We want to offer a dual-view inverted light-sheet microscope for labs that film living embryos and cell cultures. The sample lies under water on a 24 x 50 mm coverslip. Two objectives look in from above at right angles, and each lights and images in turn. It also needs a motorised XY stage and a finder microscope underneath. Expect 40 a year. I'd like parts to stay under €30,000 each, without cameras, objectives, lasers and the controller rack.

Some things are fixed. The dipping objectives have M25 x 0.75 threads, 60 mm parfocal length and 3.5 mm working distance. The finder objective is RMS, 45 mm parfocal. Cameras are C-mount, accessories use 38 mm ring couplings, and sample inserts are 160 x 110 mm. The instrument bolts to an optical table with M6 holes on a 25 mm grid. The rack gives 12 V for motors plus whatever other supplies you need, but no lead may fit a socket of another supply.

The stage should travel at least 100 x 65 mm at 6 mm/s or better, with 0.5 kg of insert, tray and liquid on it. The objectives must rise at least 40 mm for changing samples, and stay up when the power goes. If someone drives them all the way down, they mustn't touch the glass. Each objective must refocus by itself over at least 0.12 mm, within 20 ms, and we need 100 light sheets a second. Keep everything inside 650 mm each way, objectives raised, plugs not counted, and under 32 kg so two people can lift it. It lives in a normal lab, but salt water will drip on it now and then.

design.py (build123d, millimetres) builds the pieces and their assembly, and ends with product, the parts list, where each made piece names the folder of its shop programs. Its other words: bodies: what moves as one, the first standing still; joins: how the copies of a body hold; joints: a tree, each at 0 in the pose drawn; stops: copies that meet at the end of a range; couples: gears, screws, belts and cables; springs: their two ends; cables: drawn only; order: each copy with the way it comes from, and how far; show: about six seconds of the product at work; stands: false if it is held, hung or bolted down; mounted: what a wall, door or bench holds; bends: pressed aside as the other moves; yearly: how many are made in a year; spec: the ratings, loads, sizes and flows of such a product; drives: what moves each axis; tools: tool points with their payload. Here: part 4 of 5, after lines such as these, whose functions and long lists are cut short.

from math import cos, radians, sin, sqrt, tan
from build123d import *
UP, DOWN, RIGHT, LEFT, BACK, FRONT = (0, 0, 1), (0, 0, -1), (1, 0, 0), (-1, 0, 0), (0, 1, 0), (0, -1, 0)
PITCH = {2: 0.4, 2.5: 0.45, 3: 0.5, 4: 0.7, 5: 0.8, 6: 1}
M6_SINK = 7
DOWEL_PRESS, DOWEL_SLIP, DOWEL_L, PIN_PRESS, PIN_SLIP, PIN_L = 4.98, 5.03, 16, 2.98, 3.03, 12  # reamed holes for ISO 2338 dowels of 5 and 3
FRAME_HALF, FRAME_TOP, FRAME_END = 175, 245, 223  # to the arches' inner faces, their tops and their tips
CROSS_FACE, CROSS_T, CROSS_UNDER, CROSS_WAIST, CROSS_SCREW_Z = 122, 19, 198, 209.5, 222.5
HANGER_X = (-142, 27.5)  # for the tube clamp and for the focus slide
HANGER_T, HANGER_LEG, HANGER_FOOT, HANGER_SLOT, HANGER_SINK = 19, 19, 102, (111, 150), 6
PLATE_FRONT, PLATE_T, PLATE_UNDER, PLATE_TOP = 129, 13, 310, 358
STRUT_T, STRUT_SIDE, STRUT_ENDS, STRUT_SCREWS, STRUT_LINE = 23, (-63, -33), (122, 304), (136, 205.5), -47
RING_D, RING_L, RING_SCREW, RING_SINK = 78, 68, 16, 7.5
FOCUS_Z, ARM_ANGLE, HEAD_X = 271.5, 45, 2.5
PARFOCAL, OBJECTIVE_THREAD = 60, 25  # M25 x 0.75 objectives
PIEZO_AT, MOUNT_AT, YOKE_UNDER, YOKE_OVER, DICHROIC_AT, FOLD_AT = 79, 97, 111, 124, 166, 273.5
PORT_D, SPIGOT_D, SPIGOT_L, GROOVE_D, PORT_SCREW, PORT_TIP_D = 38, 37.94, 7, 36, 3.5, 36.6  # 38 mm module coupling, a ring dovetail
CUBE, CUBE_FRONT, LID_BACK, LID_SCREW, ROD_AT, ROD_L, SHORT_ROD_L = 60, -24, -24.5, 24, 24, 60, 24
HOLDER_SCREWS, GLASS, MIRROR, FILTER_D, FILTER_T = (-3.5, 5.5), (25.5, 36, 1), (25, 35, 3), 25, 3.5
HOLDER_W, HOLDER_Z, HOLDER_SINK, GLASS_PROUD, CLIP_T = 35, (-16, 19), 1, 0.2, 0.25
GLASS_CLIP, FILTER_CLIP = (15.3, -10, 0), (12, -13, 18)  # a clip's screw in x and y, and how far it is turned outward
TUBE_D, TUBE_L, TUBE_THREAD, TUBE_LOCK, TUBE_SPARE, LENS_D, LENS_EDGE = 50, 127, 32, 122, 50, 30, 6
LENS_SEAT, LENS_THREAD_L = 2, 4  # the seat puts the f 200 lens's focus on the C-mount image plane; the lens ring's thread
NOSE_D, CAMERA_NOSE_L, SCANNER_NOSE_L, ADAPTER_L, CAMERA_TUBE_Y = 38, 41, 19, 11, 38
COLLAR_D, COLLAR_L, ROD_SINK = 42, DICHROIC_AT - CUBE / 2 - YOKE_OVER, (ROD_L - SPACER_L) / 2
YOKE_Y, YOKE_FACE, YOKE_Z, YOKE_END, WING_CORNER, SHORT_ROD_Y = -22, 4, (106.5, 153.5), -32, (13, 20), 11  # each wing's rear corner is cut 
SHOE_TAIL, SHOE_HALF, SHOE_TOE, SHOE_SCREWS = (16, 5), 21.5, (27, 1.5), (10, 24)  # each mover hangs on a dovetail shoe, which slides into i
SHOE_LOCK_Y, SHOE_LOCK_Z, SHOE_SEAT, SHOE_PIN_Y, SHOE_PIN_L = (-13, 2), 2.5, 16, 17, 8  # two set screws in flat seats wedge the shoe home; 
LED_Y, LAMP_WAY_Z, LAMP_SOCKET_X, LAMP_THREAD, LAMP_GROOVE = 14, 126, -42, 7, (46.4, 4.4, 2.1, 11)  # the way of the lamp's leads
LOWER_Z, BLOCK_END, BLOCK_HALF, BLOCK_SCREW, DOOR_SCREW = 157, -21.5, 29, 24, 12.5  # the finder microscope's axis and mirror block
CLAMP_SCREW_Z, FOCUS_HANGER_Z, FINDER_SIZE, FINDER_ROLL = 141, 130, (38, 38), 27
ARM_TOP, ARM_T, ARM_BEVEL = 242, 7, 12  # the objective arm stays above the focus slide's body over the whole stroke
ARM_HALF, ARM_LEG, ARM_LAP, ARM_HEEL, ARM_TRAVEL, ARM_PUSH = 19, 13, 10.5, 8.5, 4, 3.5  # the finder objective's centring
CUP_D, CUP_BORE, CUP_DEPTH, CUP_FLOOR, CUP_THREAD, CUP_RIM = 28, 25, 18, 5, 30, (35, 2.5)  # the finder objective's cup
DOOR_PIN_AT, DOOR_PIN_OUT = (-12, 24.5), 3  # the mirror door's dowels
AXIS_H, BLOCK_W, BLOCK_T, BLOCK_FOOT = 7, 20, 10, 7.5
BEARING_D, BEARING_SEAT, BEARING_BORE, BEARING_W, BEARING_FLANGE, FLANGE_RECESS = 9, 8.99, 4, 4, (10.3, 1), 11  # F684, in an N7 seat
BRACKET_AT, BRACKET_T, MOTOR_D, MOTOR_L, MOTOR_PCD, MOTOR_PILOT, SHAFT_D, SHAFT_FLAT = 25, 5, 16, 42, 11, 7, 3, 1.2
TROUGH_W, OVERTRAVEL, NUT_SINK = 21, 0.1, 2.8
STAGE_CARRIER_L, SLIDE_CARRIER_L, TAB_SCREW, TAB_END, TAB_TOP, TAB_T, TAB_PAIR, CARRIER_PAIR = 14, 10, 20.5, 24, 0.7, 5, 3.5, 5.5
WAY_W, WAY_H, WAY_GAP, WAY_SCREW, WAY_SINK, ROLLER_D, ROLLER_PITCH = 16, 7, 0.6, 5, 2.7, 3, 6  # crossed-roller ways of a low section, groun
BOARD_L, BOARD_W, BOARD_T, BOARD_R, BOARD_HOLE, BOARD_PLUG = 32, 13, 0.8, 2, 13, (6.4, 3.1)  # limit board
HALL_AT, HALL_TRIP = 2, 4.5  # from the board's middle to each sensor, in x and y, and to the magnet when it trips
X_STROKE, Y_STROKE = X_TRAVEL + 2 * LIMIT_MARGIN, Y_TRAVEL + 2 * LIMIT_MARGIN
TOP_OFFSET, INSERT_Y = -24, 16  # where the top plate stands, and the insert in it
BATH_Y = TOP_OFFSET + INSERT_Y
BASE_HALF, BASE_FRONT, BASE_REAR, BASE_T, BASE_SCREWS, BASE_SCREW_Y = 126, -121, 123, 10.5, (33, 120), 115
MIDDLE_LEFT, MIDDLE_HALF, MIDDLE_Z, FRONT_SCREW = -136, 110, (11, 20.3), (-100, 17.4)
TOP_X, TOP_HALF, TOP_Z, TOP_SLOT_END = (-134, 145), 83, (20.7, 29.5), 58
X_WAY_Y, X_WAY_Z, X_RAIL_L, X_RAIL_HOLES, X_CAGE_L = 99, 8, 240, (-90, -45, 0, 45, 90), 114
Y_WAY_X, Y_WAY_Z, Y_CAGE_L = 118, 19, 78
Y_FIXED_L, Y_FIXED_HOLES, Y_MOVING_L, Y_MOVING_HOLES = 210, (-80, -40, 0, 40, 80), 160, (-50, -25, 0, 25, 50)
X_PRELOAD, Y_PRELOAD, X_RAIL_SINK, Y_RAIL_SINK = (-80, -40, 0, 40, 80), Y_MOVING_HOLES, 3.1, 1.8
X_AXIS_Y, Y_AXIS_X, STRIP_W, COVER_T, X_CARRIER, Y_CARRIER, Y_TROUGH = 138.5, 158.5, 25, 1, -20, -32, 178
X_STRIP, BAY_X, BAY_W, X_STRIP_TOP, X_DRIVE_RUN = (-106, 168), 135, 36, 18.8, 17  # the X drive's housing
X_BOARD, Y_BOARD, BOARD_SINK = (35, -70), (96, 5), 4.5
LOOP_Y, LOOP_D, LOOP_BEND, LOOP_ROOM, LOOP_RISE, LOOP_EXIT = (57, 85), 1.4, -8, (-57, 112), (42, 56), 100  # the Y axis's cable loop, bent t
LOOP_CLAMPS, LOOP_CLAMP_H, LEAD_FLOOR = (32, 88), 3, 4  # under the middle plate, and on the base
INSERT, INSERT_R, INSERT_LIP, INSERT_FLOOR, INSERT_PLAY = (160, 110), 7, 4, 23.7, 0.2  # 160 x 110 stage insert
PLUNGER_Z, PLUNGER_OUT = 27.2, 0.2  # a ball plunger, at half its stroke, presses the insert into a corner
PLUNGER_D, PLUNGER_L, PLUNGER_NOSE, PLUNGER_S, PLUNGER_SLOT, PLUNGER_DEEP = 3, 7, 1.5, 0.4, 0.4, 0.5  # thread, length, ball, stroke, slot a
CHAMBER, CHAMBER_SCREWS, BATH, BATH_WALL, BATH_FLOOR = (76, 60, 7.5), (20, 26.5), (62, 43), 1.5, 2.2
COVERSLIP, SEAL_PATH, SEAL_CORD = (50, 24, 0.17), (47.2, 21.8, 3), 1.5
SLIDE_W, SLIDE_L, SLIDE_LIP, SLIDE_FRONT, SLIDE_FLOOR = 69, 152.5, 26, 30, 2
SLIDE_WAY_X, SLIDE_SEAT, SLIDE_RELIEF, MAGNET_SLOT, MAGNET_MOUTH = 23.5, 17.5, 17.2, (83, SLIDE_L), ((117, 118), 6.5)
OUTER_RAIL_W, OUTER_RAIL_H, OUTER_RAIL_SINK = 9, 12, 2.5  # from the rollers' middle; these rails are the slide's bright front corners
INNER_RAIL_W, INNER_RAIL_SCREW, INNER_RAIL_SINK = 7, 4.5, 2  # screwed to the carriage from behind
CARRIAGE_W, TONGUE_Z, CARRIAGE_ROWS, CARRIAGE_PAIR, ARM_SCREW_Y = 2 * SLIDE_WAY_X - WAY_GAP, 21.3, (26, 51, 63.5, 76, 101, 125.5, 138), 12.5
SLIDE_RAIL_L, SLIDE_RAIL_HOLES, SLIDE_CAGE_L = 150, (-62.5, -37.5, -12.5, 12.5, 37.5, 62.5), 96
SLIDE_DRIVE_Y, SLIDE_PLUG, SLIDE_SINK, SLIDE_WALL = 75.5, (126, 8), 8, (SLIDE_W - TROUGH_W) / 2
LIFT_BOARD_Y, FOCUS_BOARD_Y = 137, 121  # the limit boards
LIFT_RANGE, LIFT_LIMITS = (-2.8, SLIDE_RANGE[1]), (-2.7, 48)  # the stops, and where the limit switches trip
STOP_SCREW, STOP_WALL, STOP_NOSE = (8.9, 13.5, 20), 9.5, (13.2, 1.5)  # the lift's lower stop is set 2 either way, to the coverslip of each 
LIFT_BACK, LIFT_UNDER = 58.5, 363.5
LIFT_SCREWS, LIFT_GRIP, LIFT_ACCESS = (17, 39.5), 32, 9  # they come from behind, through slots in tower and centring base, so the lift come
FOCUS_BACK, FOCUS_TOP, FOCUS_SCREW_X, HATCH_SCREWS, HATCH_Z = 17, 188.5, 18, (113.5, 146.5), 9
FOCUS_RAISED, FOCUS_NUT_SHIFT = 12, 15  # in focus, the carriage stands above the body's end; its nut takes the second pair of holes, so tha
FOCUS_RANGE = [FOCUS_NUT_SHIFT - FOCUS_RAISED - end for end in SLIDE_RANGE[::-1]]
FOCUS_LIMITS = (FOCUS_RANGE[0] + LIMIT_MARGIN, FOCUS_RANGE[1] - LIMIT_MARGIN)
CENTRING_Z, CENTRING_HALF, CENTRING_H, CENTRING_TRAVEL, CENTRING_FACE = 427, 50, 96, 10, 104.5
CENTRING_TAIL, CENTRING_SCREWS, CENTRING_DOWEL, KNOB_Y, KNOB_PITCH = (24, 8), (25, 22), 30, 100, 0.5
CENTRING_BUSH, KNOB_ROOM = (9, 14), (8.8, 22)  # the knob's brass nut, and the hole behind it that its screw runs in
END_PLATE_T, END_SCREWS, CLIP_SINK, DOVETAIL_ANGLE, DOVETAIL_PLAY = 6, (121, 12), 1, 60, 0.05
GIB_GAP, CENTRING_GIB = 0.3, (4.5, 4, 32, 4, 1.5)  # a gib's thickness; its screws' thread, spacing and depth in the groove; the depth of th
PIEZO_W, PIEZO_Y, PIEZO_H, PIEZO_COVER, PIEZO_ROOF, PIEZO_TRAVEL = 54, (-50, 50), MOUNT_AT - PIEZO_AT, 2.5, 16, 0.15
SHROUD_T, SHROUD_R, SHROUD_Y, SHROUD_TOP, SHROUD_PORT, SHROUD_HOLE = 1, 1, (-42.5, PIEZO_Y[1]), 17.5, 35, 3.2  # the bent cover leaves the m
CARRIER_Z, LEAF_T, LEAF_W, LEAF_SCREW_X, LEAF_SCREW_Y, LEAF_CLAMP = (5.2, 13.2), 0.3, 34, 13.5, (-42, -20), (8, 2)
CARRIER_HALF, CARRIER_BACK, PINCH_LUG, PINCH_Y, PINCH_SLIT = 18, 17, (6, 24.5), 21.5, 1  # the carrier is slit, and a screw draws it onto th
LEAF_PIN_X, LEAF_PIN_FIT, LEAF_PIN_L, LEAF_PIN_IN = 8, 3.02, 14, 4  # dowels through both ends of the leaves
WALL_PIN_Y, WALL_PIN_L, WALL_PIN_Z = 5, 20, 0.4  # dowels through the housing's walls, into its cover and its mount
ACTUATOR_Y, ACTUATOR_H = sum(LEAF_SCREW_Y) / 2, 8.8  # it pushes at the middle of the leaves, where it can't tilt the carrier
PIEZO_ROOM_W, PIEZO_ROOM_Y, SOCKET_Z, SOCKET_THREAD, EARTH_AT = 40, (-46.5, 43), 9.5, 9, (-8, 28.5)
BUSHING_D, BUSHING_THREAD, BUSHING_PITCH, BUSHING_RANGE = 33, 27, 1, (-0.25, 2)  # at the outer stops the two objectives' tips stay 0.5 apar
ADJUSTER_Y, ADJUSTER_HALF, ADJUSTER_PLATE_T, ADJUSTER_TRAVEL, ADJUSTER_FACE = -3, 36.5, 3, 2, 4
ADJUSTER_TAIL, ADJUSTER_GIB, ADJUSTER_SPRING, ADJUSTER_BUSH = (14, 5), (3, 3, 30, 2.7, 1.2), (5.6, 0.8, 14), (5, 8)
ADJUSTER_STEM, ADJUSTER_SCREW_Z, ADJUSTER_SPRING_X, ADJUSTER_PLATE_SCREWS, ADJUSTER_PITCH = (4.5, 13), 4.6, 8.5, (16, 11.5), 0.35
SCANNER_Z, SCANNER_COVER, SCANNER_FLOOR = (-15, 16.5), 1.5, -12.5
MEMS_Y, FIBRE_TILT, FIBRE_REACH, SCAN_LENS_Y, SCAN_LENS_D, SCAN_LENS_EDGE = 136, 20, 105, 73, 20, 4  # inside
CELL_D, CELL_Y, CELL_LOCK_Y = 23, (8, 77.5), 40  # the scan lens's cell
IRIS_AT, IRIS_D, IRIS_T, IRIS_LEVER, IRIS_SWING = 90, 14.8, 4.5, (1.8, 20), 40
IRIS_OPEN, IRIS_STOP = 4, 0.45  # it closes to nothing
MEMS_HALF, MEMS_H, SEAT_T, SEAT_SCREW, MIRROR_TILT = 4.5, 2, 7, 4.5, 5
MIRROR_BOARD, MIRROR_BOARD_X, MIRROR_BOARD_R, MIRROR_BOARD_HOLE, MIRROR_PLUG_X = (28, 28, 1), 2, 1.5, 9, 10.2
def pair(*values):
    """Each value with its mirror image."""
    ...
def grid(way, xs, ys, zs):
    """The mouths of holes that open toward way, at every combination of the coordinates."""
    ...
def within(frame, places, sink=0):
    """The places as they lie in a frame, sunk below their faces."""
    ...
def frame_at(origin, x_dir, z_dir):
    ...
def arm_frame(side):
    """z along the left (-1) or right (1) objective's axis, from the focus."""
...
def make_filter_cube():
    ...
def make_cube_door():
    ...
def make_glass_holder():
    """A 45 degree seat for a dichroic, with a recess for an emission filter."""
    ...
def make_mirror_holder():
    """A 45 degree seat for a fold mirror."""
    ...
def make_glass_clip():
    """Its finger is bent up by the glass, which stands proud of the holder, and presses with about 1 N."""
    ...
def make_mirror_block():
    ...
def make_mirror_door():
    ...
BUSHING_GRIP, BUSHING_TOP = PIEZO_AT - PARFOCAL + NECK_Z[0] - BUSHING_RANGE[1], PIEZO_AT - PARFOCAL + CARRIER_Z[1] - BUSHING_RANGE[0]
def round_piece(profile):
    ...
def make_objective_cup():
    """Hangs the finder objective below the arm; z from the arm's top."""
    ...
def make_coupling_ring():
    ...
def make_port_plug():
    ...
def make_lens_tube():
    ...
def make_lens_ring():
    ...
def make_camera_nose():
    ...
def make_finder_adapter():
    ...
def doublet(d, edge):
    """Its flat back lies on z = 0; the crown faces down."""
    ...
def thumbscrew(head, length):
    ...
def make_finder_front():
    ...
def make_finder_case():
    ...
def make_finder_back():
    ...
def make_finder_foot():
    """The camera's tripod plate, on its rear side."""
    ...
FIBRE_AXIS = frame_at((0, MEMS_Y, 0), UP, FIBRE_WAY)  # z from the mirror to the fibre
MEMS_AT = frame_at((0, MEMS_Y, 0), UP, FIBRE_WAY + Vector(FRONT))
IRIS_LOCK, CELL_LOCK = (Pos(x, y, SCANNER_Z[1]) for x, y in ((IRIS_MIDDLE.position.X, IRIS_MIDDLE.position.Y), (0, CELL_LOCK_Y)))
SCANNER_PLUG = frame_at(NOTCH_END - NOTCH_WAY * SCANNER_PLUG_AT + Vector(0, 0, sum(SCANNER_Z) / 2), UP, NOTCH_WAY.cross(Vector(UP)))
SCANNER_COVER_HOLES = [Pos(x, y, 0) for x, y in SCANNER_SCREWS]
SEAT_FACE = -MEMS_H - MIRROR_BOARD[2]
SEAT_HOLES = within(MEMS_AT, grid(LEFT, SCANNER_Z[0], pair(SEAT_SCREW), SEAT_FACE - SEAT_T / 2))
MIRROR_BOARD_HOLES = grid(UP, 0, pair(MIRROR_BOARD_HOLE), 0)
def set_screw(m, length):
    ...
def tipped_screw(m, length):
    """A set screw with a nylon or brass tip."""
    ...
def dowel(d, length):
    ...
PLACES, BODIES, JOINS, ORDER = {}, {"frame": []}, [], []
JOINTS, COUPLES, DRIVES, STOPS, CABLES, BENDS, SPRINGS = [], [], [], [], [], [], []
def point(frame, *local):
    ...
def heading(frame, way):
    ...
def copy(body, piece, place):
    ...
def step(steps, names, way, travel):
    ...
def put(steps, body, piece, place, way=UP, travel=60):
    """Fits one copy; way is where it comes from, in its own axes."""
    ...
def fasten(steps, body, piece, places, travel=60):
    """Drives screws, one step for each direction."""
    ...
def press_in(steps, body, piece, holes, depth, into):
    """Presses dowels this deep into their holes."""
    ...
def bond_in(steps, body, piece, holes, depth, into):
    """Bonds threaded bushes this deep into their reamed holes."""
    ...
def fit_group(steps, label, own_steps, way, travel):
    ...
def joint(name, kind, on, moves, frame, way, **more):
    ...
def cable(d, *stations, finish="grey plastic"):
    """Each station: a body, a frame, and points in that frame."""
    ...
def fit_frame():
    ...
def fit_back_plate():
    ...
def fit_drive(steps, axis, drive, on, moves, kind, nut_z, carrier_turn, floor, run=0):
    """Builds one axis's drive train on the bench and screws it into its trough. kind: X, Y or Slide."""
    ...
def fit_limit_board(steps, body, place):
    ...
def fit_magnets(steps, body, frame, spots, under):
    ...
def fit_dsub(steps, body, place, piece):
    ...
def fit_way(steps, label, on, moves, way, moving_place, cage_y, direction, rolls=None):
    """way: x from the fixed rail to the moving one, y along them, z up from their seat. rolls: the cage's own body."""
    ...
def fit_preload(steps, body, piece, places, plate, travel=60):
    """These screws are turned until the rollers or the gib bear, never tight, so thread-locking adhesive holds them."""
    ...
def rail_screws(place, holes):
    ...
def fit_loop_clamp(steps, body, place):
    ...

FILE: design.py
def fit_stage():
    stage = Pos(0, 0, FRAME_TOP)
    top, steps, middle_steps, top_steps = stage * Pos(0, TOP_OFFSET, 0), [], [], []
    base = put(steps, "frame", "Stage base", stage)
    fit_limit_board(steps, "frame", stage * X_BOARD_AT)
    fit_loop_clamp(steps, "frame", stage * STANDING_CLAMP_AT)
    for turn in (90, -90):
        way = stage * Rot(0, 0, turn) * Pos(X_WAY_Y, 0, X_WAY_Z)
        fit_way(steps, "X", "frame", "stage middle", way, Pos(), 0, UP)
        fasten(steps, "frame", "Cap screw M2.5x8", rail_screws(way * Rot(0, 0, 180), X_RAIL_HOLES))

    middle = put(middle_steps, "stage middle", "Stage middle", stage)
    y_carrier, *_ = fit_drive(middle_steps, "stage y", stage * Y_DRIVE, "stage middle", "stage top", "Y", Y_CARRIER + BATH_Y - Y_DRIVE.position.Y, 0, Y_AXIS_Z - AXIS_H - MIDDLE_Z[0])
    fit_loop_clamp(middle_steps, "stage middle", stage * MOVING_CLAMP_AT)
    fit_limit_board(middle_steps, "stage middle", stage * Y_BOARD_AT)
    fit_magnets(middle_steps, "stage middle", stage, X_MAGNETS, MIDDLE_Z[0])
    put(middle_steps, "stage middle", "Y drive cover", stage * Pos(0, 0, Y_STRIP_TOP))
    fasten(middle_steps, "stage middle", "Cap screw M2x5", within(stage * Pos(0, 0, TOP_Z[1]), Y_COVER_HOLES))
    fasten(middle_steps, "stage middle", "Button screw M3x6", within(stage, FRONT_HOLE))
    fit_group(steps, "stage middle", middle_steps, UP, 40)
    fit_preload(steps, "stage middle", "Preload screw M2.5x3", within(stage, X_PRELOAD_HOLES, -3), middle)
    fasten(steps, "stage middle", "Cap screw M3x6", within(stage, X_MOVING_HOLES, X_RAIL_SINK))
    x_carrier, *_ = fit_drive(steps, "stage x", stage * X_DRIVE, "frame", "stage middle", "X", X_CARRIER - X_DRIVE.position.X, 180, X_AXIS_Z - AXIS_H, X_DRIVE_RUN)
    fasten(steps, "stage middle", "Cap screw M2.5x10", within(stage, X_TAB_HOLES, NUT_SINK))
    fit_dsub(steps, "frame", stage * STAGE_PLUG, "D connector 15-pin")
    put(steps, "frame", "X drive cover", stage * Pos(0, 0, X_STRIP_TOP))
    fasten(steps, "frame", "Cap screw M2x5", within(stage * Pos(0, 0, X_STRIP_TOP + COVER_T), X_COVER_HOLES))
    for turn, sign in ((0, 1), (180, -1)):
        way = stage * Rot(0, 0, turn) * Pos(Y_WAY_X, 0, Y_WAY_Z)
        fit_way(steps, "Y", "stage middle", "stage top", way, Pos(0, sign * TOP_OFFSET, 0), -sign * INSERT_Y, UP)
        fasten(steps, "stage middle", "Cap screw M2.5x8", rail_screws(way * Rot(0, 0, 180), Y_FIXED_HOLES))

    top_plate = put(top_steps, "stage top", "Stage top", top)
    fit_magnets(top_steps, "stage top", top, Y_MAGNETS, TOP_Z[0])
    nose = top * PLUNGER_AT * Pos(0, 0, PLUNGER_OUT) * Rot(180, 0, 0)
    plunger = [copy("stage top", "Plunger body", nose), copy("stage top", "Plunger ball", nose * Pos(0, 0, PLUNGER_OUT - PLUNGER_S))]
    step(top_steps, plunger, heading(nose, DOWN), 40)
    JOINS.append([plunger[0], top_plate, "glue"])
    fit_group(steps, "stage top", top_steps, UP, 40)
    fit_preload(steps, "stage top", "Preload screw M2.5x6", within(top, Y_PRELOAD_HOLES, -6), top_plate)
    fasten(steps, "stage top", "Button screw M3x6", within(top, Y_MOVING_PLACES, Y_RAIL_SINK))
    fasten(steps, "stage top", "Cap screw M2.5x10", within(top, Y_TAB_HOLES, NUT_SINK))
    fit_group(ORDER, "stage", steps, UP, 60)
    fasten(ORDER, "frame", "Cap screw M4x12", within(stage, BASE_HOLES, 4.5))

    tray, middle_of_bath = [], stage * Pos(0, BATH_Y, 0)
    floor = middle_of_bath * Pos(0, 0, INSERT_FLOOR)
    JOINS.append([put(ORDER, "stage top", "Insert", middle_of_bath), top_plate, "rests"])
    put(ORDER, "stage top", "Coverslip", floor)
    put(tray, "stage top", "Chamber", floor)
    put(tray, "stage top", "Chamber seal", floor * Pos(0, 0, COVERSLIP[2]), DOWN)
    fit_group(ORDER, "tray", tray, UP, 30)
    fasten(ORDER, "stage top", "Chamber thumbscrew", within(floor * Pos(0, 0, CHAMBER[2]), CHAMBER_HOLES))

    x_range, y_range = pair(X_STROKE / 2), [y - BATH_Y for y in pair(Y_STROKE / 2)]
    joint("stage x", "slide", "frame", "stage middle", stage * Pos(0, 0, X_WAY_Z), RIGHT, range=x_range, after={"lift": 20})
    joint("stage y", "slide", "stage middle", "stage top", stage * Pos(0, 0, Y_WAY_Z), BACK, range=y_range, after={"lift": 20})
    STOPS.extend({"joint": "stage x", "at": end, "between": [x_carrier, base]} for end in x_range)
    STOPS.extend({"joint": "stage y", "at": end, "between": [y_carrier, middle]} for end in y_range)

    plug, beside, high = X_STRIP[1] - 4, X_AXIS_Y - 9.2, MIDDLE_Z[1] - 3.3
    (moving_y, standing_y), y_motor_end, wall = LOOP_Y, Y_DRIVE.position.Y + MOTOR_AT + MOTOR_L, Y_AXIS_X - 9.2
    floor_z, under_z, lead_z = BASE_T - BOARD_SINK + LOOP_D / 2, MIDDLE_Z[0] - LOOP_D / 2, LEAD_FLOOR + 0.7
    cable(1.5, ("frame", stage, (plug, X_AXIS_Y + 3, X_AXIS_Z), (X_DRIVE.position.X + MOTOR_AT + MOTOR_L, X_AXIS_Y + 3, X_AXIS_Z)))
    board_lead = [("frame", stage, (X_BOARD[0] + 5, X_LEAD_Y, floor_z + 0.8), (X_BOARD[0] + 15, X_LEAD_Y, floor_z), (LOOP_EXIT - 12, X_LEAD_Y, floor_z), (LOOP_EXIT - 5, X_LEAD_Y + 0.5, floor_z),
                   (LOOP_EXIT, X_LEAD_Y + 6, floor_z), (LOOP_EXIT + 0.5, X_LEAD_Y + 18, lead_z), (LOOP_EXIT + 1, 0, lead_z), (LOOP_EXIT + 1, standing_y - 5, lead_z))]
    bend = [(LOOP_BEND - (standing_y - moving_y) / 2 * sin(radians(angle)), sum(LOOP_Y) / 2 - (standing_y - moving_y) / 2 * cos(radians(angle)), under_z + (floor_z - under_z) * angle / 180)
            for angle in range(0, 181, 45)]
    loop = [("stage middle", stage, (Y_AXIS_X - 7.5, y_motor_end - 1, high), (wall, y_motor_end - 10, high), (wall, moving_y + 5, high), (wall - 5, moving_y, high), (wall - 15, moving_y, high),
             (LOOP_RISE[1] + 8, moving_y, high), (LOOP_RISE[1], moving_y, high), (LOOP_RISE[0], moving_y, under_z), (LOOP_CLAMPS[0] + 5, moving_y, under_z), (LOOP_CLAMPS[0] - 8, moving_y, under_z)),
            ("frame", stage, *bend, (LOOP_BEND + 12, standing_y, floor_z), (LOOP_CLAMPS[1] - 8, standing_y, floor_z), (LOOP_CLAMPS[1] + 6, standing_y, floor_z))]
    for shift, d, start in ((1, 1, board_lead), (-1, LOOP_D, loop)):
        cable(d, *start, ("frame", stage, (LOOP_EXIT + shift, standing_y + 6, 5.5), (LOOP_EXIT + shift, beside - 5, 5.5), (LOOP_EXIT + 6, beside, 6.5 - shift), (125, beside, 6.5 - shift),
                          (plug, X_AXIS_Y - 4, X_AXIS_Z - shift)))
    cable(1, ("stage middle", stage, (Y_BOARD[0] + 5, Y_LEAD_Y, high + 0.3), (Y_LEAD_X, Y_LEAD_Y + 4, high), (Y_LEAD_X, moving_y - 6, high), (Y_LEAD_X + 5, moving_y - 1.3, high),
              (wall - 4, moving_y - 1.3, high), (wall, moving_y + 4, high + 1.5), (wall, y_motor_end - 10, high + 1.5), (Y_AXIS_X - 7.5, y_motor_end - 1, high + 1.5)))


def slide_body_steps(axis, slide, on, moves, piece, plug_side, board, nut_y):
    steps = []
    body = put(steps, on, piece, slide)
    carrier, nut, seat = fit_drive(steps, axis, slide * SLIDE_DRIVE, on, moves, "Slide", nut_y - SLIDE_DRIVE_Y, 0, SLIDE_FLOOR)
    fit_limit_board(steps, on, slide * board)
    fit_dsub(steps, on, slide * slide_plug(plug_side), "D socket 9-pole")
    inner, (y, z) = plug_side * (SLIDE_W / 2 - 4), SLIDE_PLUG
    cable(1, (on, slide, (inner, y + 3, z), (plug_side * 14, y + 5, z), (plug_side * 9.2, y + 11, z), (plug_side * 9.2, y + 16, z), (plug_side * 7.5, y + 20.5, z)))
    cable(1, (on, slide, (inner, y - 3, z + 2)), (on, slide * board, (-14, 12, -6), (-9, 14, -2), (-6, 16, 1.8), (BOARD_PLUG[0], 11, 1.8), (BOARD_PLUG[0], BOARD_W / 2 - 1, 1.4)))
    return steps, body, carrier, nut, seat


def fit_carriage(steps, axis, slide, on, moves, body, magnets, plug_side, pin_holes, along, travel, offset=0, nut_shift=0):
    """along: the joint's way, in the slide's axes. offset: where the carriage stands, in y."""
    own, fixed_screws, moved = [], [], slide * Pos(0, offset, 0)
    carriage = put(own, moves, "Carriage", moved)
    press_in(own, moves, "Dowel 3x12", within(moved, pin_holes), PIN_L / 2, carriage)
    pin = own[-1]["put"][0]
    fit_magnets(own, moves, slide, [(0, y) for y in magnets], TONGUE_Z)
    for side, cage in ((-1, f"{axis} left cage"), (1, f"{axis} right cage")):
        middle, ahead = slide * Pos(side * SLIDE_WAY_X, SLIDE_L / 2, SLIDE_SEAT), -side * offset
        way, flipped = middle * Rot(0, 0, 90 + side * 90), Pos(0, ahead, WAY_H) * Rot(180, 0, 0)
        _, rollers, moving_rail = fit_way(own, "Slide", on, moves, way, flipped, ahead / 2, DOWN, cage)  # centred while the rails' ends are level
        joint(cage, "slide", on, cage, middle * Pos(0, offset / 2, WAY_H / 2), along, range=[end / 2 for end in travel])
        COUPLES.append({"follows": cage, "drive": axis, "ratio": 0.5, "between": [rollers, moving_rail]})  # its preloaded rollers carry it half as far as the moving rail
        fasten(own, moves, "Cap screw M2x8", within(way * flipped, INNER_RAIL_HOLES, INNER_RAIL_SINK))
        fixed_screws += within(way * Rot(0, 0, 180), OUTER_RAIL_HOLES, OUTER_RAIL_SINK)
    fit_group(steps, f"{axis} carriage", own, heading(slide, UP), 30)
    fit_preload(steps, on, "Preload screw M2x2", within(slide, slide_preload_holes(plug_side)), body)
    fasten(steps, on, "Cap screw M2.5x14", fixed_screws)
    fasten(steps, moves, "Cap screw M2.5x10", within(moved, carriage_nut_holes(nut_shift), NUT_SINK))
    return pin


def magnet_places(board_y, limits):
    """Along the slide's body, with the carriage as it stands; limits: how far it goes in y until each switch trips."""
    return [board_y - end - side * HALL_TRIP for side, end in zip((-1, 1), sorted(limits))]


def lock_port(steps, body, cube, port, count=3):
    fasten(steps, body, "Set screw M3x5", within(cube, port_screws(port, PORT_TIP_D / 2 + 5)[:count]))


LENS_PLACES = {"Camera tube lens": (Pos(0, 0, LENS_SEAT), DOWN),  # crown toward the objective
               "Scanner tube lens": (Pos(0, 0, LENS_SEAT - LENS_EDGE) * Rot(180, 0, 0), UP)}  # crown toward the scan lens, whose focus it shares


def lens_tube_steps(body, tube, lens, nose):
    steps, (seat, way) = [], LENS_PLACES[lens]
    put(steps, body, "Lens tube", tube)
    put(steps, body, lens, tube * seat, way)
    put(steps, body, "Lens ring", tube * Pos(0, 0, LENS_SEAT - LENS_EDGE), DOWN)
    put(steps, body, nose, tube * Pos(0, 0, TUBE_L))
    fasten(steps, body, "Nose screw", within(tube, TUBE_LOCK_HOLE, (TUBE_D - TUBE_THREAD) / 2 - 8))
    fasten(steps, body, "Set screw M3x5", within(tube, TUBE_SPARE_HOLE, 0.2))
    return steps


def fit_camera(steps, tube, adapter, parts):
    mount = tube * Pos(0, 0, TUBE_L + CAMERA_NOSE_L)
    put(steps, "frame", adapter, mount)
    step(steps, [copy("frame", part, mount * Pos(0, 0, ADAPTER_L)) for part in parts], heading(tube, UP), 40)


def fit_clips(steps, body, face, clip):
    """A pair of clips, one of them turned over."""
    left, right = clip_holes(face, clip)
    for place, way in ((left * Rot(0, 0, clip[2]), UP), (right * Rot(0, 0, -clip[2]) * Pos(0, 0, CLIP_T) * Rot(0, 180, 0), DOWN)):
        put(steps, body, "Glass clip", place, way, 20)
    fasten(steps, body, "Cap screw M2x4", within(Pos(), (left, right), -CLIP_T))


def lid_steps(body, cube, lid, glass, bushes=()):
    steps = []
    put(steps, body, "Glass holder" if glass == "Dichroic" else "Mirror holder", cube)
    put(steps, body, glass, cube * GLASS_AT, DOWN, 20)
    fit_clips(steps, body, cube * GLASS_FACE, GLASS_CLIP)
    if glass == "Dichroic":
        put(steps, body, "Emission filter", cube * FILTER_FACE * Pos(0, 0, GLASS_PROUD - FILTER_T))
        fit_clips(steps, body, cube * FILTER_FACE, FILTER_CLIP)
    bond_in(steps, body, "Tilt bush", within(cube, bushes), 0, put(steps, body, lid, cube, FRONT))
    fasten(steps, body, "Cap screw M2x8", within(cube, HOLDER_HOLES, 2.2))
    return steps


def fit_objective_arm(steps, pin):
    """Two opposed screws shift the finder objective in y, under the crossing of the light sheets; the centring slide does so in x."""
    arm = put(steps, "finder arm", "Objective arm", Pos(), UP, 40)
    clamps = fasten(steps, "focus carriage", "Cap screw M4x16", within(Pos(), ARM_HOLES, 4.5))
    put(steps, "finder arm", "Objective cup", Pos(0, 0, ARM_TOP))
    put(steps, "finder arm", "Finder objective", Pos(0, 0, ARM_TOP - CUP_DEPTH))
    travel, eased = pair(ARM_TRAVEL / 2), {f"{side} push screw": 360 * ARM_TRAVEL / 2 / PITCH[3] for side in ("front", "rear")}
    joint("finder centring", "slide", "focus carriage", "finder arm", Pos(ARM_FACE, 0, ARM_SEAT), BACK, range=travel, after=eased, holds_by=[clamps[0], arm])
    STOPS.extend({"joint": "finder centring", "at": end, "between": [arm, pin]} for end in travel)
    for (name, turn), place in zip(eased.items(), within(Pos(), ARM_PUSH_HOLES, ARM_HALF - 1.5 - 16)):
        put(steps, name, "Set screw M3x16", place, UP, 30)
        joint(name, "screw", "finder arm", name, place, UP, range=[0, turn], pitch=PITCH[3])

def fit_finder():
    slide, axis = frame_at((FOCUS_BACK, 0, FOCUS_TOP), FRONT, RIGHT), Pos(0, 0, LOWER_Z)
    cube = frame_at((BLOCK_END - HALF, 0, LOWER_Z), UP, LEFT)
    tube = cube * Pos(0, 0, HALF)
    steps, body, carrier, nut, seat = slide_body_steps("focus", slide, "frame", "focus carriage", "Focus body", -1, FOCUS_BOARD_AT, SLIDE_NUT_Y + FOCUS_NUT_SHIFT - FOCUS_RAISED)
    put(steps, "frame", "Hatch", slide * frame_at((SLIDE_W / 2, 0, 0), BACK, RIGHT))
    fasten(steps, "frame", "Button screw M3x6", within(slide, HATCH_HOLES, -COVER_T))
    press_in(steps, "frame", "Dowel 3x12", within(axis, BLOCK_PIN_HOLES), PIN_L - DOOR_PIN_OUT, put(steps, "frame", "Mirror block", axis, LEFT))
    fasten(steps, "frame", "Cap screw M3x16", within(slide, FOCUS_HOLES, SLIDE_RELIEF - SLIDE_SINK))
    magnets = magnet_places(FOCUS_BOARD_Y, [-end for end in FOCUS_LIMITS])
    pin = fit_carriage(steps, "focus", slide, "frame", "focus carriage", body, magnets, -1, ARM_PIN_HOLE, FRONT, FOCUS_RANGE, -FOCUS_RAISED, FOCUS_NUT_SHIFT)

    door = []
    seat_piece = put(door, "frame", "Mirror door", axis)
    JOINS.append([put(door, "frame", "Fold mirror", axis * Rot(0, 0, -90) * Rot(45, 0, 0) * Rot(0, 180, 0), DOWN, 20), seat_piece, "glue"])
    fit_group(steps, "mirror door", door, FRONT, 60)
    fasten(steps, "frame", "Door thumbscrew", within(axis, BLOCK_DOOR_HOLES))
    put(steps, "frame", "Coupling ring", cube * Pos(0, 0, -HALF))
    reach = PORT_TIP_D / 2 + 5
    fasten(steps, "frame", "Set screw M3x5", within(axis, grid(UP, BLOCK_PORT_X, 0, reach) + grid(DOWN, BLOCK_PORT_X, 0, -reach) + grid(BACK, BLOCK_PORT_X, reach, 0)))
    put(steps, "frame", "Filter cube", cube)
    put(steps, "frame", "Port plug", cube * frame_at((0, HALF, 0), RIGHT, BACK))
    lock_port(steps, "frame", cube, BACK)
    fit_group(steps, "finder tube", lens_tube_steps("frame", tube * Rot(0, 0, -FINDER_ROLL), "Camera tube lens", "Camera nose"), LEFT, 40)
    fit_group(steps, "cube door", lid_steps("frame", cube, "Cube door", "Dichroic"), FRONT, 60)
    fasten(steps, "frame", "Cap screw M3x8", within(cube, DOOR_HOLES, 3))
    for port in (UP, DOWN):
        lock_port(steps, "frame", cube, port, 2)
    fasten(steps, "frame", "Port thumbscrew", within(cube, grid(FRONT, 0, -PORT_TIP_D / 2 - 12, pair(PORT_AT))))
    fit_objective_arm(steps, pin)
    clamp = Pos(HANGER_X[0], 0, LOWER_Z)
    put(steps, "frame", "Tube clamp", clamp, LEFT, 140)
    fasten(steps, "frame", "Set screw M5x8", within(clamp, grid(DOWN, 0, 0, -TUBE_D / 2 - 8)))
    fit_camera(steps, tube, "Finder adapter", ("Finder camera front", "Finder camera case", "Finder camera back", "Finder camera foot"))
    for x, z in zip(HANGER_X, (CLAMP_SCREW_Z, FOCUS_HANGER_Z)):
        for turn in (0, 180):
            hanger = Pos(x, 0, 0) * Rot(0, 0, turn)
            put(steps, "frame", "Hanger", hanger, BACK)
            fasten(steps, "frame", "Cap screw M5x20", within(hanger, grid(BACK, 0, HANGER_OUTER, z), HANGER_SINK))
    fit_group(ORDER, "finder microscope", steps, DOWN, 260)
    for way in (FRONT, BACK):
        fasten(ORDER, "frame", "Cap screw M6x20", within(Pos(), grid(way, HANGER_X, way[1] * CROSS_FACE, CROSS_SCREW_Z), M6_SINK))
    joint("focus", "slide", "frame", "focus carriage", slide * Pos(0, SLIDE_L / 2, SLIDE_SEAT), FRONT, range=list(FOCUS_RANGE))
    STOPS.extend({"joint": "focus", "at": end, "between": between} for end, between in zip(FOCUS_RANGE, ([carrier, seat], [nut, body])))


def fit_lift():
    base, saddle, steps, saddle_steps, knob_steps = Pos(0, 0, CENTRING_Z), Pos(HEAD_X, 0, CENTRING_Z), [], [], []
    guide = put(steps, "frame", "Centring base", base)
    press_in(steps, "frame", "Dowel", TOWER_DOWELS, DOWEL_L / 2, guide)
    slider = put(saddle_steps, "saddle", "Centring saddle", saddle)
    press_in(saddle_steps, "saddle", "Dowel 3x12", within(saddle, SADDLE_PIN_HOLES), PIN_L / 2, slider)
    bush, = bond_in(saddle_steps, "saddle", "Centring bush", within(saddle, KNOB_NUT_HOLE), CLIP_SINK + CENTRING_BUSH[1], slider)
    fit_group(steps, "saddle", saddle_steps, RIGHT, 120)
    put(steps, "frame", "Centring gib", base * CENTRING_GIB_AT, BACK, 120)
    left = put(steps, "frame", "Centring end plate", base * Rot(0, 180, 0), RIGHT)
    right = put(knob_steps, "frame", "Centring end plate", base)
    axis = base * frame_at((CENTRING_HALF + END_PLATE_T, KNOB_Y, 0), UP, RIGHT)
    knob = put(knob_steps, "centring knob", "Centring knob", axis)
    clip = copy("centring knob", "E-clip 4", axis * Pos(0, 0, -END_PLATE_T - 0.775))
    step(knob_steps, [clip], heading(axis, LEFT), 30)
    JOINS.append([clip, knob, "snap"])
    fit_group(steps, "centring knob", knob_steps, RIGHT, 40)
    fasten(steps, "frame", "Cap screw M4x14", within(base, END_PLATE_HOLES) + within(base * Rot(0, 180, 0), END_PLATE_HOLES))
    fit_preload(steps, "frame", "Centring gib screw", within(base * CENTRING_GIB_AT, gib_holes(CENTRING_GIB, gib_seat(CENTRING_TAIL, CENTRING_GIB) + 12)), guide)
    fit_group(ORDER, "centring slide", steps, FRONT, 60)
    fasten(ORDER, "frame", "Cap screw M6x16", within(Pos(), TOWER_HOLES, M6_SINK))
    travel = [x - HEAD_X for x in pair(CENTRING_TRAVEL / 2)]
    joint("centring", "slide", "frame", "saddle", saddle * Pos(0, CENTRING_FACE, 0), RIGHT, range=travel, after={"lift": 20})
    joint("centring knob", "hinge", "frame", "centring knob", axis, UP, range=[-360 * end / KNOB_PITCH for end in travel[::-1]], after={"lift": 20})
    COUPLES.append({"follows": "centring", "drive": "centring knob", "ratio": -KNOB_PITCH / 360, "between": [bush, knob]})
    STOPS.extend({"joint": "centring", "at": end, "between": [slider, plate]} for end, plate in zip(travel, (left, right)))

    slide = frame_at((HEAD_X, LIFT_BACK, LIFT_UNDER), RIGHT, FRONT)
    steps, body, carrier, nut, seat = slide_body_steps("lift", slide, "saddle", "head", "Lift body", 1, LIFT_BOARD_AT, SLIDE_NUT_Y)
    tip = SLIDE_NUT_Y + LIFT_RANGE[0] - SLIDE_CARRIER_L / 2
    stop = fasten(steps, "saddle", "Set screw M3x20", within(slide, STOP_HOLE, tip - STOP_SCREW[2]))[0]
    fasten(steps, "saddle", "Stop nut", within(slide, STOP_HOLE))
    fit_carriage(steps, "lift", slide, "saddle", "head", body, magnet_places(LIFT_BOARD_Y, LIFT_LIMITS), 1, YOKE_PIN_HOLES, BACK, LIFT_RANGE)
    fit_group(ORDER, "lift", steps, FRONT, 60)
    fasten(ORDER, "saddle", "Cap screw M4x40", within(slide, LIFT_HOLES, -LIFT_GRIP), 100)
    joint("lift", "slide", "saddle", "head", slide * Pos(0, SLIDE_L / 2, SLIDE_SEAT), BACK, range=list(LIFT_RANGE), after={"stage y": -BATH_Y, "stage x": HEAD_X})
    STOPS.extend({"joint": "lift", "at": end, "between": between} for end, between in zip(LIFT_RANGE, ([carrier, stop], [carrier, seat])))


def piezo_steps(label, side, arm, on):
    piezo, moves, steps, flexure = arm * Pos(0, 0, PIEZO_AT), f"carrier {label}", [], []
    upper_clamp, (fixed_clamp, drive_clamp) = piezo * Pos(0, LEAF_SCREW_Y[1], PIEZO_LEDGE), (piezo * Pos(0, y, LEAF_UNDER) * Rot(180, 0, 0) for y in LEAF_SCREW_Y)
    clamp_holes = leaf_holes(UP, 0, LEAF_CLAMP[1])
    housing = put(steps, on, "Piezo housing", piezo)
    press_in(steps, on, "Dowel 3x20", within(piezo, wall_pin_holes(PIEZO_H)), PIEZO_H - WALL_PIN_Z, housing)
    press_in(steps, on, "Dowel 3x14", within(piezo, leaf_pin_holes(DOWN, LEAF_SCREW_Y[0], PIEZO_LEDGE)), LEAF_PIN_IN, housing)
    put(steps, on, "Round socket", piezo * PIEZO_SOCKET)
    put(steps, on, "Earth tag", piezo * EARTH_HOLE)
    fasten(steps, on, "Button screw M2.5x4", [piezo * EARTH_HOLE * Pos(0, 0, 0.3)])
    carrier = put(flexure, moves, "Left piezo carrier" if side < 0 else "Piezo carrier", piezo)
    press_in(flexure, moves, "Dowel 3x12", within(piezo, leaf_pin_holes(UP, LEAF_SCREW_Y[1], sum(CARRIER_Z) / 2)), PIN_L / 2, carrier)
    fasten(flexure, moves, "Cap screw M2.5x12", within(piezo, pinch_hole(side, PINCH_LUG[0])))
    BENDS.append([put(flexure, on, "Flexure leaf", piezo * Pos(0, 0, CARRIER_Z[1])), carrier])
    put(flexure, moves, "Leaf clamp", upper_clamp)
    fasten(flexure, moves, "Countersunk screw M2.5x6", within(upper_clamp, clamp_holes))
    put(flexure, on, "Leaf spacer", piezo, DOWN)
    parts = [copy(on, "Piezo actuator", piezo * Pos(0, ACTUATOR_Y, LEAF_UNDER + ACTUATOR_H)), copy(moves, "Piezo actuator output", piezo * Pos(0, ACTUATOR_Y, LEAF_UNDER))]
    step(flexure, parts, heading(piezo, DOWN), 30)
    BENDS.append([put(flexure, on, "Flexure leaf", piezo * Pos(0, 0, LEAF_UNDER), DOWN), carrier])
    put(flexure, moves, "Drive clamp", drive_clamp)
    fasten(flexure, moves, "Countersunk screw M2.5x6", within(drive_clamp, clamp_holes))
    fasten(flexure, moves, "Countersunk screw M2x4", within(piezo, grid(DOWN, 0, ACTUATOR_Y, LEAF_UNDER - LEAF_CLAMP[1])))
    fit_group(steps, f"flexure {label}", flexure, heading(piezo, DOWN), 30)
    put(steps, on, "Leaf clamp", fixed_clamp)
    fasten(steps, on, "Countersunk screw M2.5x14", within(fixed_clamp, clamp_holes))
    fasten(steps, on, "Countersunk screw M2x8", [piezo * Pos(0, ACTUATOR_Y, PIEZO_H)])
    put(steps, on, "Piezo cover", piezo, DOWN)
    fasten(steps, on, "Countersunk screw M2.5x6", within(piezo, PIEZO_COVER_HOLES))
    put(steps, on, "Piezo shroud", piezo, DOWN)
    fasten(steps, on, "Button screw M2.5x4", within(piezo, SHROUD_SIDE_HOLES, -SHROUD_T))
    fasten(steps, on, "Button screw M2.5x3", within(piezo, SHROUD_FLOOR_HOLES, -SHROUD_T))
    bushing = put(steps, f"bushing {label}", "Bushing", arm * Pos(0, 0, PARFOCAL), DOWN)
    ring = put(steps, f"bushing {label}", "Stop ring", arm * Pos(0, 0, PARFOCAL + BUSHING_TOP))
    JOINS.append([ring, bushing, "glue"])  # thread-locking adhesive, for the stop would undo it
    put(steps, f"bushing {label}", "Dipping objective", arm, DOWN)
    joint(f"piezo {label}", "slide", on, moves, piezo, UP, range=pair(PIEZO_TRAVEL / 2), flexes=BENDS[-1][0])
    joint(f"bushing {label}", "screw", moves, f"bushing {label}", piezo, UP, range=[360 * end / BUSHING_PITCH for end in BUSHING_RANGE], pitch=BUSHING_PITCH, holds_by=[carrier, bushing])
    STOPS.extend({"joint": f"bushing {label}", "at": 360 * end / BUSHING_PITCH, "between": [part, carrier]} for end, part in zip(BUSHING_RANGE, (ring, bushing)))
    DRIVES.append({"joint": f"piezo {label}", "by": parts, "rated": 30, "peak": 40, "speed": 15})
    socket = PIEZO_Y[1] - 8
    lead = ((1.5, socket), (5, socket - 6), (14, 30), (19, 23), (19, 14), (19, -18), (19, ACTUATOR_Y + 4), (15, ACTUATOR_Y))  # along the inner wall, out of the key's way
    cable(1.2, (on, piezo, *[(-side * x, y, SOCKET_Z) for x, y in lead]))
    cable(1.2, (on, piezo, (side * 1.5, socket, SOCKET_Z), (side * 1.5, socket - 6, SOCKET_Z + 1), (EARTH_AT[0] + 8.8, EARTH_AT[1], PIEZO_LEDGE - 0.8)), finish="green plastic")
    return steps


def scanner_steps(label, scanner):
    steps, seat_steps, mems = [], [], scanner * MEMS_AT
    cell, lens_at, iris_at = [], scanner * frame_at((0, SCAN_LENS_Y, 0), RIGHT, FRONT), scanner * FIBRE_AXIS * Pos(0, 0, IRIS_AT)
    put(steps, "head", "Scanner housing", scanner)
    sleeve = put(cell, "head", "Lens cell", lens_at)
    JOINS.append([put(cell, "head", "Scan lens", lens_at, DOWN, 20), sleeve, "glue"])
    fit_group(steps, f"lens cell {label}", cell, heading(lens_at, UP), 90)
    turn = IRIS_SWING * (2 * IRIS_STOP / IRIS_OPEN - 1)
    ring_at, swing = iris_at * Rot(0, 0, turn), [end - turn for end in pair(IRIS_SWING)]
    iris = [copy(f"iris {label}", "Iris ring", ring_at), copy("head", "Iris", iris_at)]
    step(steps, iris, heading(iris_at, UP), 30)
    fasten(steps, "head", "Set screw M2.5x3", [scanner * lock * Pos(0, 0, d / 2 + 3 - SCANNER_Z[1]) for lock, d in ((CELL_LOCK, CELL_D), (IRIS_LOCK, IRIS_D))])
    lever = put(steps, f"iris {label}", "Iris lever", ring_at * grid(FRONT, 0, 0, IRIS_T / 2)[0], UP, 30)
    joint(f"iris {label}", "hinge", "head", f"iris {label}", iris_at, UP, range=swing, holds_by=iris)
    STOPS.extend({"joint": f"iris {label}", "at": end, "between": [lever, iris[1]]} for end in swing)
    put(steps, "head", "Collimator", scanner * FIBRE_AXIS * Pos(0, 0, FIBRE_REACH))
    put(seat_steps, "head", "Mirror seat", mems)
    board = put(seat_steps, "head", "Mirror board", mems * Pos(0, 0, SEAT_FACE))
    parts = [copy("head", "MEMS package", mems), copy(f"gimbal {label}", "MEMS gimbal", mems), copy(f"mirror {label}", "MEMS mirror", mems)]
    step(seat_steps, parts, heading(mems, UP), 20)
    JOINS.append([parts[0], board, "solder"])
    fasten(seat_steps, "head", "Cap screw M2x5", within(mems * Pos(0, 0, -MEMS_H), MIRROR_BOARD_HOLES))
    fit_group(steps, f"mirror seat {label}", seat_steps, heading(scanner, UP), 40)
    fasten(steps, "head", "Countersunk screw M2.5x8", within(scanner, SEAT_HOLES))
    fit_dsub(steps, "head", scanner * SCANNER_PLUG, "D connector 9-pin")
    put(steps, "head", "Scanner cover", scanner * Pos(0, 0, SCANNER_Z[1]))
    fasten(steps, "head", "Button screw M2.5x6", within(scanner * Pos(0, 0, SCANNER_Z[1] + SCANNER_COVER), SCANNER_COVER_HOLES))
    pivot = mems * Pos(0, 0, -0.3)
    joint(f"sheet {label}", "hinge", "head", f"gimbal {label}", pivot, BACK, range=pair(MIRROR_TILT))
    joint(f"slice {label}", "hinge", f"gimbal {label}", f"mirror {label}", pivot, RIGHT, range=pair(MIRROR_TILT))
    DRIVES.extend({"joint": f"{axis} {label}", "by": by, "rated": 1e-6, "peak": 2e-6, "speed": 3600} for axis, by in (("sheet", parts[:2]), ("slice", parts[1:])))
    for y, colour in ((-1, "grey plastic"), (1, "black plastic")):  # the four drive lines, and the ground
        cable(1.2, ("head", scanner * SCANNER_PLUG, (5, 2 * y, -4), (6, 2 * y, -16)), ("head", scanner, (40, 138 - 2 * y, 9)), ("head", mems, (MIRROR_PLUG_X, 2 + 2 * y, 14), (MIRROR_PLUG_X, 2 * y, -1.8)), finish=colour)
    return steps


def fit_cube(steps, cube, glass, label, rods=()):
    own = []
    housing = put(own, "head", "Cube", cube)
    JOINS.extend([put(own, "head", f"{kind} seat", cube * place), housing, "press"] for kind, place in zip(("Cone", "Vee", "Flat"), TILT_SEATS))
    press_in(own, "head", "Clocking rod", within(cube, rods), ROD_SINK, housing)
    fit_group(steps, f"cube of {label}", own, heading(cube, UP), 60)
    lock_port(steps, "head", cube, DOWN)
    lid = lid_steps("head", cube, "Cube lid", glass, TILT_BUSH_HOLES)
    fasten(lid, "head", "Tilt screw", within(cube, TILT_SEATS[:2], TILT_SINK) + within(cube, TILT_SEATS[2:]))
    fit_group(steps, label, lid, FRONT, 60)
    fasten(steps, "head", "Lid spring", within(cube, lid_spots(THUMB_SPOTS, -HALF)))
    fasten(steps, "head", "Lid thumbscrew", within(cube, lid_spots(THUMB_SPOTS, CUBE_FRONT)))


def rearward(arm, side, along, y):
    """z to the rear, x away from the arm's underside."""
    return arm * frame_at((0, y, along), (-side, 0, 0), BACK)


def fit_shoe(steps, mount, piece):
    """Dowels and screws a shoe to the piece that lies under a wing of the yoke."""
    press_in(steps, "head", "Dowel 3x8", within(mount, shoe_pin_holes(MOUNT_H)), SHOE_PIN_L / 2, piece)
    put(steps, "head", "Mover shoe", mount * Pos(0, 0, MOUNT_H))
    fasten(steps, "head", "Button screw M2.5x5", within(mount, shoe_holes(MOUNT_H + SHOE_TOE[1])))


def lock_shoe(steps, head, side):
    fasten(steps, "head", "Shoe screw", within(head * wing_frame(side), shoe_lock_holes(side, SHOE_SEAT + 12)), 30)


def fit_head():
    head, steps = Pos(HEAD_X, 0, FOCUS_Z), []
    left, right = (head * arm_frame(side) for side in (-1, 1))
    yoke = put(steps, "head", "Yoke", head)
    JOINS.append([put(steps, "head", "Lamp", head * grid(DOWN, 0, LED_Y, YOKE_Z[0] + 4.5)[0]), yoke, "glue"])
    press_in(steps, "head", "Short clocking rod", [place for arm in (left, right) for place in within(arm, rod_holes(UP, YOKE_OVER, SHORT_ROD_Y))], SHORT_ROD_SINK, yoke)
    put(steps, "head", "Lamp socket", head * LAMP_SOCKET[0])
    for lead, colour in ((-0.6, "red plastic"), (0.6, "black plastic")):
        cable(0.8, ("head", head * Pos(lead, 0, 0), (0, LED_Y, YOKE_Z[0] + 8.5), (0, LED_Y, LAMP_WAY_Z - 3), (0, LED_Y + 3, LAMP_WAY_Z)),
              ("head", head * Pos(0, 0, lead), (-4, YOKE_BACK - 9, LAMP_WAY_Z), (LAMP_SOCKET_X + 5, YOKE_BACK - 9.5, LAMP_WAY_Z), (LAMP_SOCKET_X, YOKE_BACK - 8, LAMP_WAY_Z)), finish=colour)

    mover, mount = piezo_steps("A", -1, left, "head"), left * Pos(0, 0, MOUNT_AT)
    riser = put(mover, "head", "Piezo mount", mount)
    fasten(mover, "head", "Cap screw M2.5x12", within(mount, mount_holes(MOUNT_H), 6))
    fit_shoe(mover, mount, riser)
    fit_group(steps, "piezo A", mover, FRONT, 110)
    lock_shoe(steps, head, -1)

    mover, mount, base_steps, plate_steps = piezo_steps("B", 1, right, "adjuster"), right * Pos(0, 0, MOUNT_AT), [], []
    slider = put(mover, "adjuster", "Adjuster slide", mount)
    fasten(mover, "adjuster", "Countersunk screw M2.5x8", within(mount, mount_holes(ADJUSTER_FACE - DOVETAIL_PLAY)))
    bush, = bond_in(mover, "adjuster", "Adjuster bush", within(mount, ADJUSTER_NUT_HOLE), CLIP_SINK + ADJUSTER_BUSH[1], slider)
    guide = put(base_steps, "head", "Adjuster base", mount)
    fit_shoe(base_steps, mount, guide)
    rear = put(base_steps, "head", "Adjuster plate", mount * ADJUSTER_ENDS[1], FRONT)
    fasten(base_steps, "head", "Cap screw M2.5x8", within(mount * ADJUSTER_ENDS[1], ADJUSTER_PLATE_HOLES))
    fit_group(steps, "adjuster base", base_steps, FRONT, 110)
    lock_shoe(steps, head, 1)
    fit_group(steps, "piezo B", mover, FRONT, 110)
    put(steps, "head", "Adjuster gib", mount * ADJUSTER_GIB_AT, FRONT, 110)
    pocket_floor = within(mount, ADJUSTER_SPRING_HOLE, ADJUSTER_SPRING[2] - ADJUSTER_TRAVEL / 2)[0]
    SPRINGS.append({"copy": put(steps, "head", "Adjuster spring", pocket_floor, UP, 40), "from": ["adjuster", point(pocket_floor, 0, 0, 0)], "to": ["head", point(pocket_floor, 0, 0, ADJUSTER_SPRING[2])]})
    front = put(plate_steps, "head", "Adjuster plate", mount * ADJUSTER_ENDS[0])
    axis = mount * frame_at((0, ADJUSTER_Y - ADJUSTER_HALF - ADJUSTER_PLATE_T, ADJUSTER_SCREW_Z), UP, FRONT)
    screw = put(plate_steps, "adjuster screw", "Adjuster screw", axis)
    clip = copy("adjuster screw", "E-clip 2.3", axis * Pos(0, 0, -ADJUSTER_PLATE_T - 0.675))
    step(plate_steps, [clip], heading(axis, LEFT), 30)
    JOINS.append([clip, screw, "snap"])
    fit_group(steps, "adjuster screw", plate_steps, FRONT, 30)
    fasten(steps, "head", "Cap screw M2.5x8", within(mount * ADJUSTER_ENDS[0], ADJUSTER_PLATE_HOLES))
    fit_preload(steps, "head", "Adjuster gib screw", within(mount * ADJUSTER_GIB_AT, gib_holes(ADJUSTER_GIB, gib_seat(ADJUSTER_TAIL, ADJUSTER_GIB) + 8)), guide, 30)
    travel = pair(ADJUSTER_TRAVEL / 2)
    joint("lateral", "slide", "head", "adjuster", mount, BACK, range=travel)
    joint("lateral screw", "hinge", "head", "adjuster screw", axis, UP, range=[360 * end / ADJUSTER_PITCH for end in travel])
    COUPLES.append({"follows": "lateral", "drive": "lateral screw", "ratio": ADJUSTER_PITCH / 360, "between": [bush, screw]})
    STOPS.extend({"joint": "lateral", "at": end, "between": [slider, plate]} for end, plate in zip(travel, (front, rear)))

    for side, arm, label in ((-1, left, "A"), (1, right, "B")):
        lower, upper = arm * Pos(0, 0, DICHROIC_AT), arm * Pos(0, 0, FOLD_AT)
        put(steps, "head", "Collar", arm * Pos(0, 0, YOKE_OVER))
        fasten(steps, "head", "Set screw M2.5x3", within(arm * Pos(0, 0, YOKE_OVER), COLLAR_HOLE, 0.2))
        fit_cube(steps, lower, "Dichroic", f"dichroic {label}", rod_holes(UP, HALF))
        fit_group(steps, f"scanner tube {label}", lens_tube_steps("head", rearward(arm, side, DICHROIC_AT, HALF), "Scanner tube lens", "Scanner nose"), BACK, 40)
        lock_port(steps, "head", lower, BACK)
        put(steps, "head", "Spacer tube", lower * Pos(0, 0, HALF))
        lock_port(steps, "head", lower, UP)
        fit_cube(steps, upper, "Fold mirror", f"fold mirror {label}")
        put(steps, "head", "Port plug", upper * Pos(0, 0, HALF))
        lock_port(steps, "head", upper, UP)
    fasten(steps, "head", "Collar screw", within(head, COLLAR_LOCK_HOLES, YOKE_BACK - TUBE_THREAD / 2 - 10), 30)
    ORDER.extend([{"group": "head", "steps": steps}, {"put": ["@head"], "path": [[0, -PIN_L / 2 - 1, 0], [0, 0, 12], [0, -260, 0]]}])
    fasten(ORDER, "head", "Cap screw M6x25", within(head, YOKE_HOLES, M6_SINK))
    for side, arm, label in ((-1, left, "A"), (1, right, "B")):
        scanner = rearward(arm, side, DICHROIC_AT, HALF + TUBE_L + SCANNER_NOSE_L) * Rot(90, 0, 0)
        fit_group(ORDER, f"scanner {label}", scanner_steps(label, scanner), BACK, 60)

def fit_cameras():
    for side, piece in ((-1, "Left strut"), (1, "Right strut")):
        arm = Pos(0, 0, FOCUS_Z) * arm_frame(side)
        ring, tube = rearward(arm, side, FOLD_AT, RING_Y), rearward(arm, side, FOLD_AT, CAMERA_TUBE_Y)
        steps = lens_tube_steps("frame", tube, "Camera tube lens", "Camera nose")
        put(steps, "frame", "Camera ring", ring, DOWN, 140)
        fasten(steps, "frame", "Set screw M5x8", within(ring, RING_SET_HOLES, (RING_D - TUBE_D) / 2 - 8))
        fit_camera(steps, tube, "Camera adapter", ("Camera front", "Camera case"))
        put(ORDER, "frame", piece, arm, UP, 200)
        fasten(ORDER, "frame", "Cap screw M6x25", within(arm, grid(FRONT, -side * STRUT_LINE, PLATE_FRONT - STRUT_T, STRUT_SCREWS), M6_SINK), 30)
        fit_group(ORDER, f"camera on {piece.lower()}", steps, heading(arm, UP), 120)
        fasten(ORDER, "frame", "Cap screw M5x30", within(arm, strut_ring_holes(side), RING_SINK))


def copies(piece, shape):
    return [place * shape for place in PLACES[piece]]


if __name__ == "__main__":
    fit_frame()
    fit_finder()
    fit_stage()
    fit_back_plate()
    fit_lift()
    fit_head()
    fit_cameras()
    assembly = Compound(children=[
        *copies("Cross member", make_cross_member()),  # Cross member
        *copies("Arch", make_arch()),  # Arch
        *copies("Foot", make_foot()),  # Foot
        *copies("Focus body", make_focus_body()),  # Focus body
        *copies("Slide lead screw", lead_screw(SLIDE_THREAD)),  # Slide lead screw
        *copies("Slide lead nut", make_lead_nut()),  # Slide lead nut
        *copies("Slide nut carrier", make_slide_nut_carrier()),  # Slide nut carrier
        *copies("Bearing block", make_bearing_block()),  # Bearing block
        *copies("Bearing outer ring", make_bearing_outer_ring()),  # Bearing outer ring
        *copies("Bearing inner ring", washer(BEARING_BORE, 5.6, BEARING_W)),  # Bearing inner ring
        *copies("Shim ring", washer(BEARING_BORE + 0.05, 5.5, 0.5)),  # Shim ring
        *copies("Lock nut", thin_nut(BEARING_BORE, 7, 2)),  # Lock nut
        *copies("Coupling", make_coupling()),  # Coupling
        *copies("Gearmotor", make_gearmotor()),  # Gearmotor
        *copies("Gearmotor shaft", make_gearmotor_shaft()),  # Gearmotor shaft
        *copies("Motor bracket", make_motor_bracket()),  # Motor bracket
        *copies("Limit board", make_limit_board()),  # Limit board
        *copies("D connector 9-pin", dsub_plug(NINE_PINS)),  # D connector 9-pin
        *copies("D socket 9-pole", make_dsub_socket()),  # D socket 9-pole
        *copies("Jack post", make_jack_post()),  # Jack post
        *copies("Hatch", make_hatch()),  # Hatch
        *copies("Mirror block", make_mirror_block()),  # Mirror block
        *copies("Carriage", make_carriage()),  # Carriage
        *copies("Dowel 3x8", dowel(3, SHOE_PIN_L)),  # Dowel 3x8
        *copies("Dowel 3x12", dowel(3, PIN_L)),  # Dowel 3x12
        *copies("Dowel 3x14", dowel(3, LEAF_PIN_L)),  # Dowel 3x14
        *copies("Dowel 3x20", dowel(3, WALL_PIN_L)),  # Dowel 3x20
        *copies("Limit magnet", make_limit_magnet()),  # Limit magnet
        *copies("Slide fixed rail", make_slide_fixed_rail()),  # Slide fixed rail
        *copies("Slide roller cage", cage(SLIDE_CAGE_L)),  # Slide roller cage
        *copies("Slide moving rail", make_slide_moving_rail()),  # Slide moving rail
        *copies("Mirror door", make_mirror_door()),  # Mirror door
        *copies("Fold mirror", plate_glass(*MIRROR)),  # Fold mirror
        *copies("Door thumbscrew", thumbscrew(6.5, 10)),  # Door thumbscrew
        *copies("Coupling ring", make_coupling_ring()),  # Coupling ring
        *copies("Filter cube", make_filter_cube()),  # Filter cube
        *copies("Port plug", make_port_plug()),  # Port plug
        *copies("Lens tube", make_lens_tube()),  # Lens tube
        *copies("Camera tube lens", doublet(LENS_D, LENS_EDGE)),  # Camera tube lens
        *copies("Lens ring", make_lens_ring()),  # Lens ring
        *copies("Camera nose", make_camera_nose()),  # Camera nose
        *copies("Nose screw", tipped_screw(3, 8)),  # Nose screw
        *copies("Glass holder", make_glass_holder()),  # Glass holder
        *copies("Mirror holder", make_mirror_holder()),  # Mirror holder
        *copies("Glass clip", make_glass_clip()),  # Glass clip
        *copies("Dichroic", plate_glass(*GLASS)),  # Dichroic
        *copies("Emission filter", round_piece([(0, 0), (FILTER_D, 0), (FILTER_D, FILTER_T), (0, FILTER_T)])),  # Emission filter
        *copies("Cube door", make_cube_door()),  # Cube door
        *copies("Port thumbscrew", thumbscrew(12, 12)),  # Port thumbscrew
        *copies("Objective arm", make_objective_arm()),  # Objective arm
        *copies("Objective cup", make_objective_cup()),  # Objective cup
        *copies("Finder objective", make_finder_objective()),  # Finder objective
        *copies("Tube clamp", make_tube_clamp()),  # Tube clamp
        *copies("Finder adapter", make_finder_adapter()),  # Finder adapter
        *copies("Finder camera front", make_finder_front()),  # Finder camera front
        *copies("Finder camera case", make_finder_case()),  # Finder camera case
        *copies("Finder camera back", make_finder_back()),  # Finder camera back
        *copies("Finder camera foot", make_finder_foot()),  # Finder camera foot
        *copies("Hanger", make_hanger()),  # Hanger
        *copies("Stage base", make_stage_base()),  # Stage base
        *copies("X lead screw", lead_screw(X_THREAD)),  # X lead screw
        *copies("X lead nut", make_lead_nut()),  # X lead nut
        *copies("Stage nut carrier", make_stage_nut_carrier()),  # Stage nut carrier
        *copies("D connector 15-pin", dsub_plug(FIFTEEN_PINS)),  # D connector 15-pin
        *copies("Loop clamp", make_loop_clamp()),  # Loop clamp
        *copies("X drive cover", make_x_drive_cover()),  # X drive cover
        *copies("X fixed rail", rail(X_RAIL_L, X_RAIL_HOLES)),  # X fixed rail
        *copies("X roller cage", cage(X_CAGE_L)),  # X roller cage
        *copies("X moving rail", rail(X_RAIL_L, X_RAIL_HOLES, tapped=True)),  # X moving rail
        *copies("Stage middle", make_stage_middle()),  # Stage middle
        *copies("Y lead screw", lead_screw(Y_THREAD)),  # Y lead screw
        *copies("Y lead nut", make_lead_nut()),  # Y lead nut
        *copies("Y drive cover", make_y_drive_cover()),  # Y drive cover
        *copies("Y fixed rail", rail(Y_FIXED_L, Y_FIXED_HOLES)),  # Y fixed rail
        *copies("Y roller cage", cage(Y_CAGE_L)),  # Y roller cage
        *copies("Y moving rail", rail(Y_MOVING_L, Y_MOVING_HOLES, tapped=True)),  # Y moving rail
        *copies("Stage top", make_stage_top()),  # Stage top
        *copies("Plunger body", make_plunger_body()),  # Plunger body
        *copies("Plunger ball", make_plunger_ball()),  # Plunger ball
        *copies("Chamber", make_chamber()),  # Chamber
        *copies("Chamber seal", make_chamber_seal()),  # Chamber seal
        *copies("Chamber thumbscrew", thumbscrew(8, 8)),  # Chamber thumbscrew
        *copies("Coverslip", plate_glass(*COVERSLIP)),  # Coverslip
        *copies("Insert", make_insert()),  # Insert
        *copies("Upright", make_upright()),  # Upright
        *copies("Dowel", dowel(5, DOWEL_L)),  # Dowel
        *copies("Back plate", make_back_plate()),  # Back plate
        *copies("Centring base", make_centring_base()),  # Centring base
        *copies("Centring saddle", make_centring_saddle()),  # Centring saddle
        *copies("Centring bush", make_centring_bush()),  # Centring bush
        *copies("Centring gib", make_centring_gib()),  # Centring gib
        *copies("Centring end plate", make_centring_end_plate()),  # Centring end plate
        *copies("Centring knob", make_centring_knob()),  # Centring knob
        *copies("E-clip 4", e_clip(4, 9, 0.7)),  # E-clip 4
        *copies("Centring gib screw", set_screw(4, 12)),  # Centring gib screw
        *copies("Lift body", make_lift_body()),  # Lift body
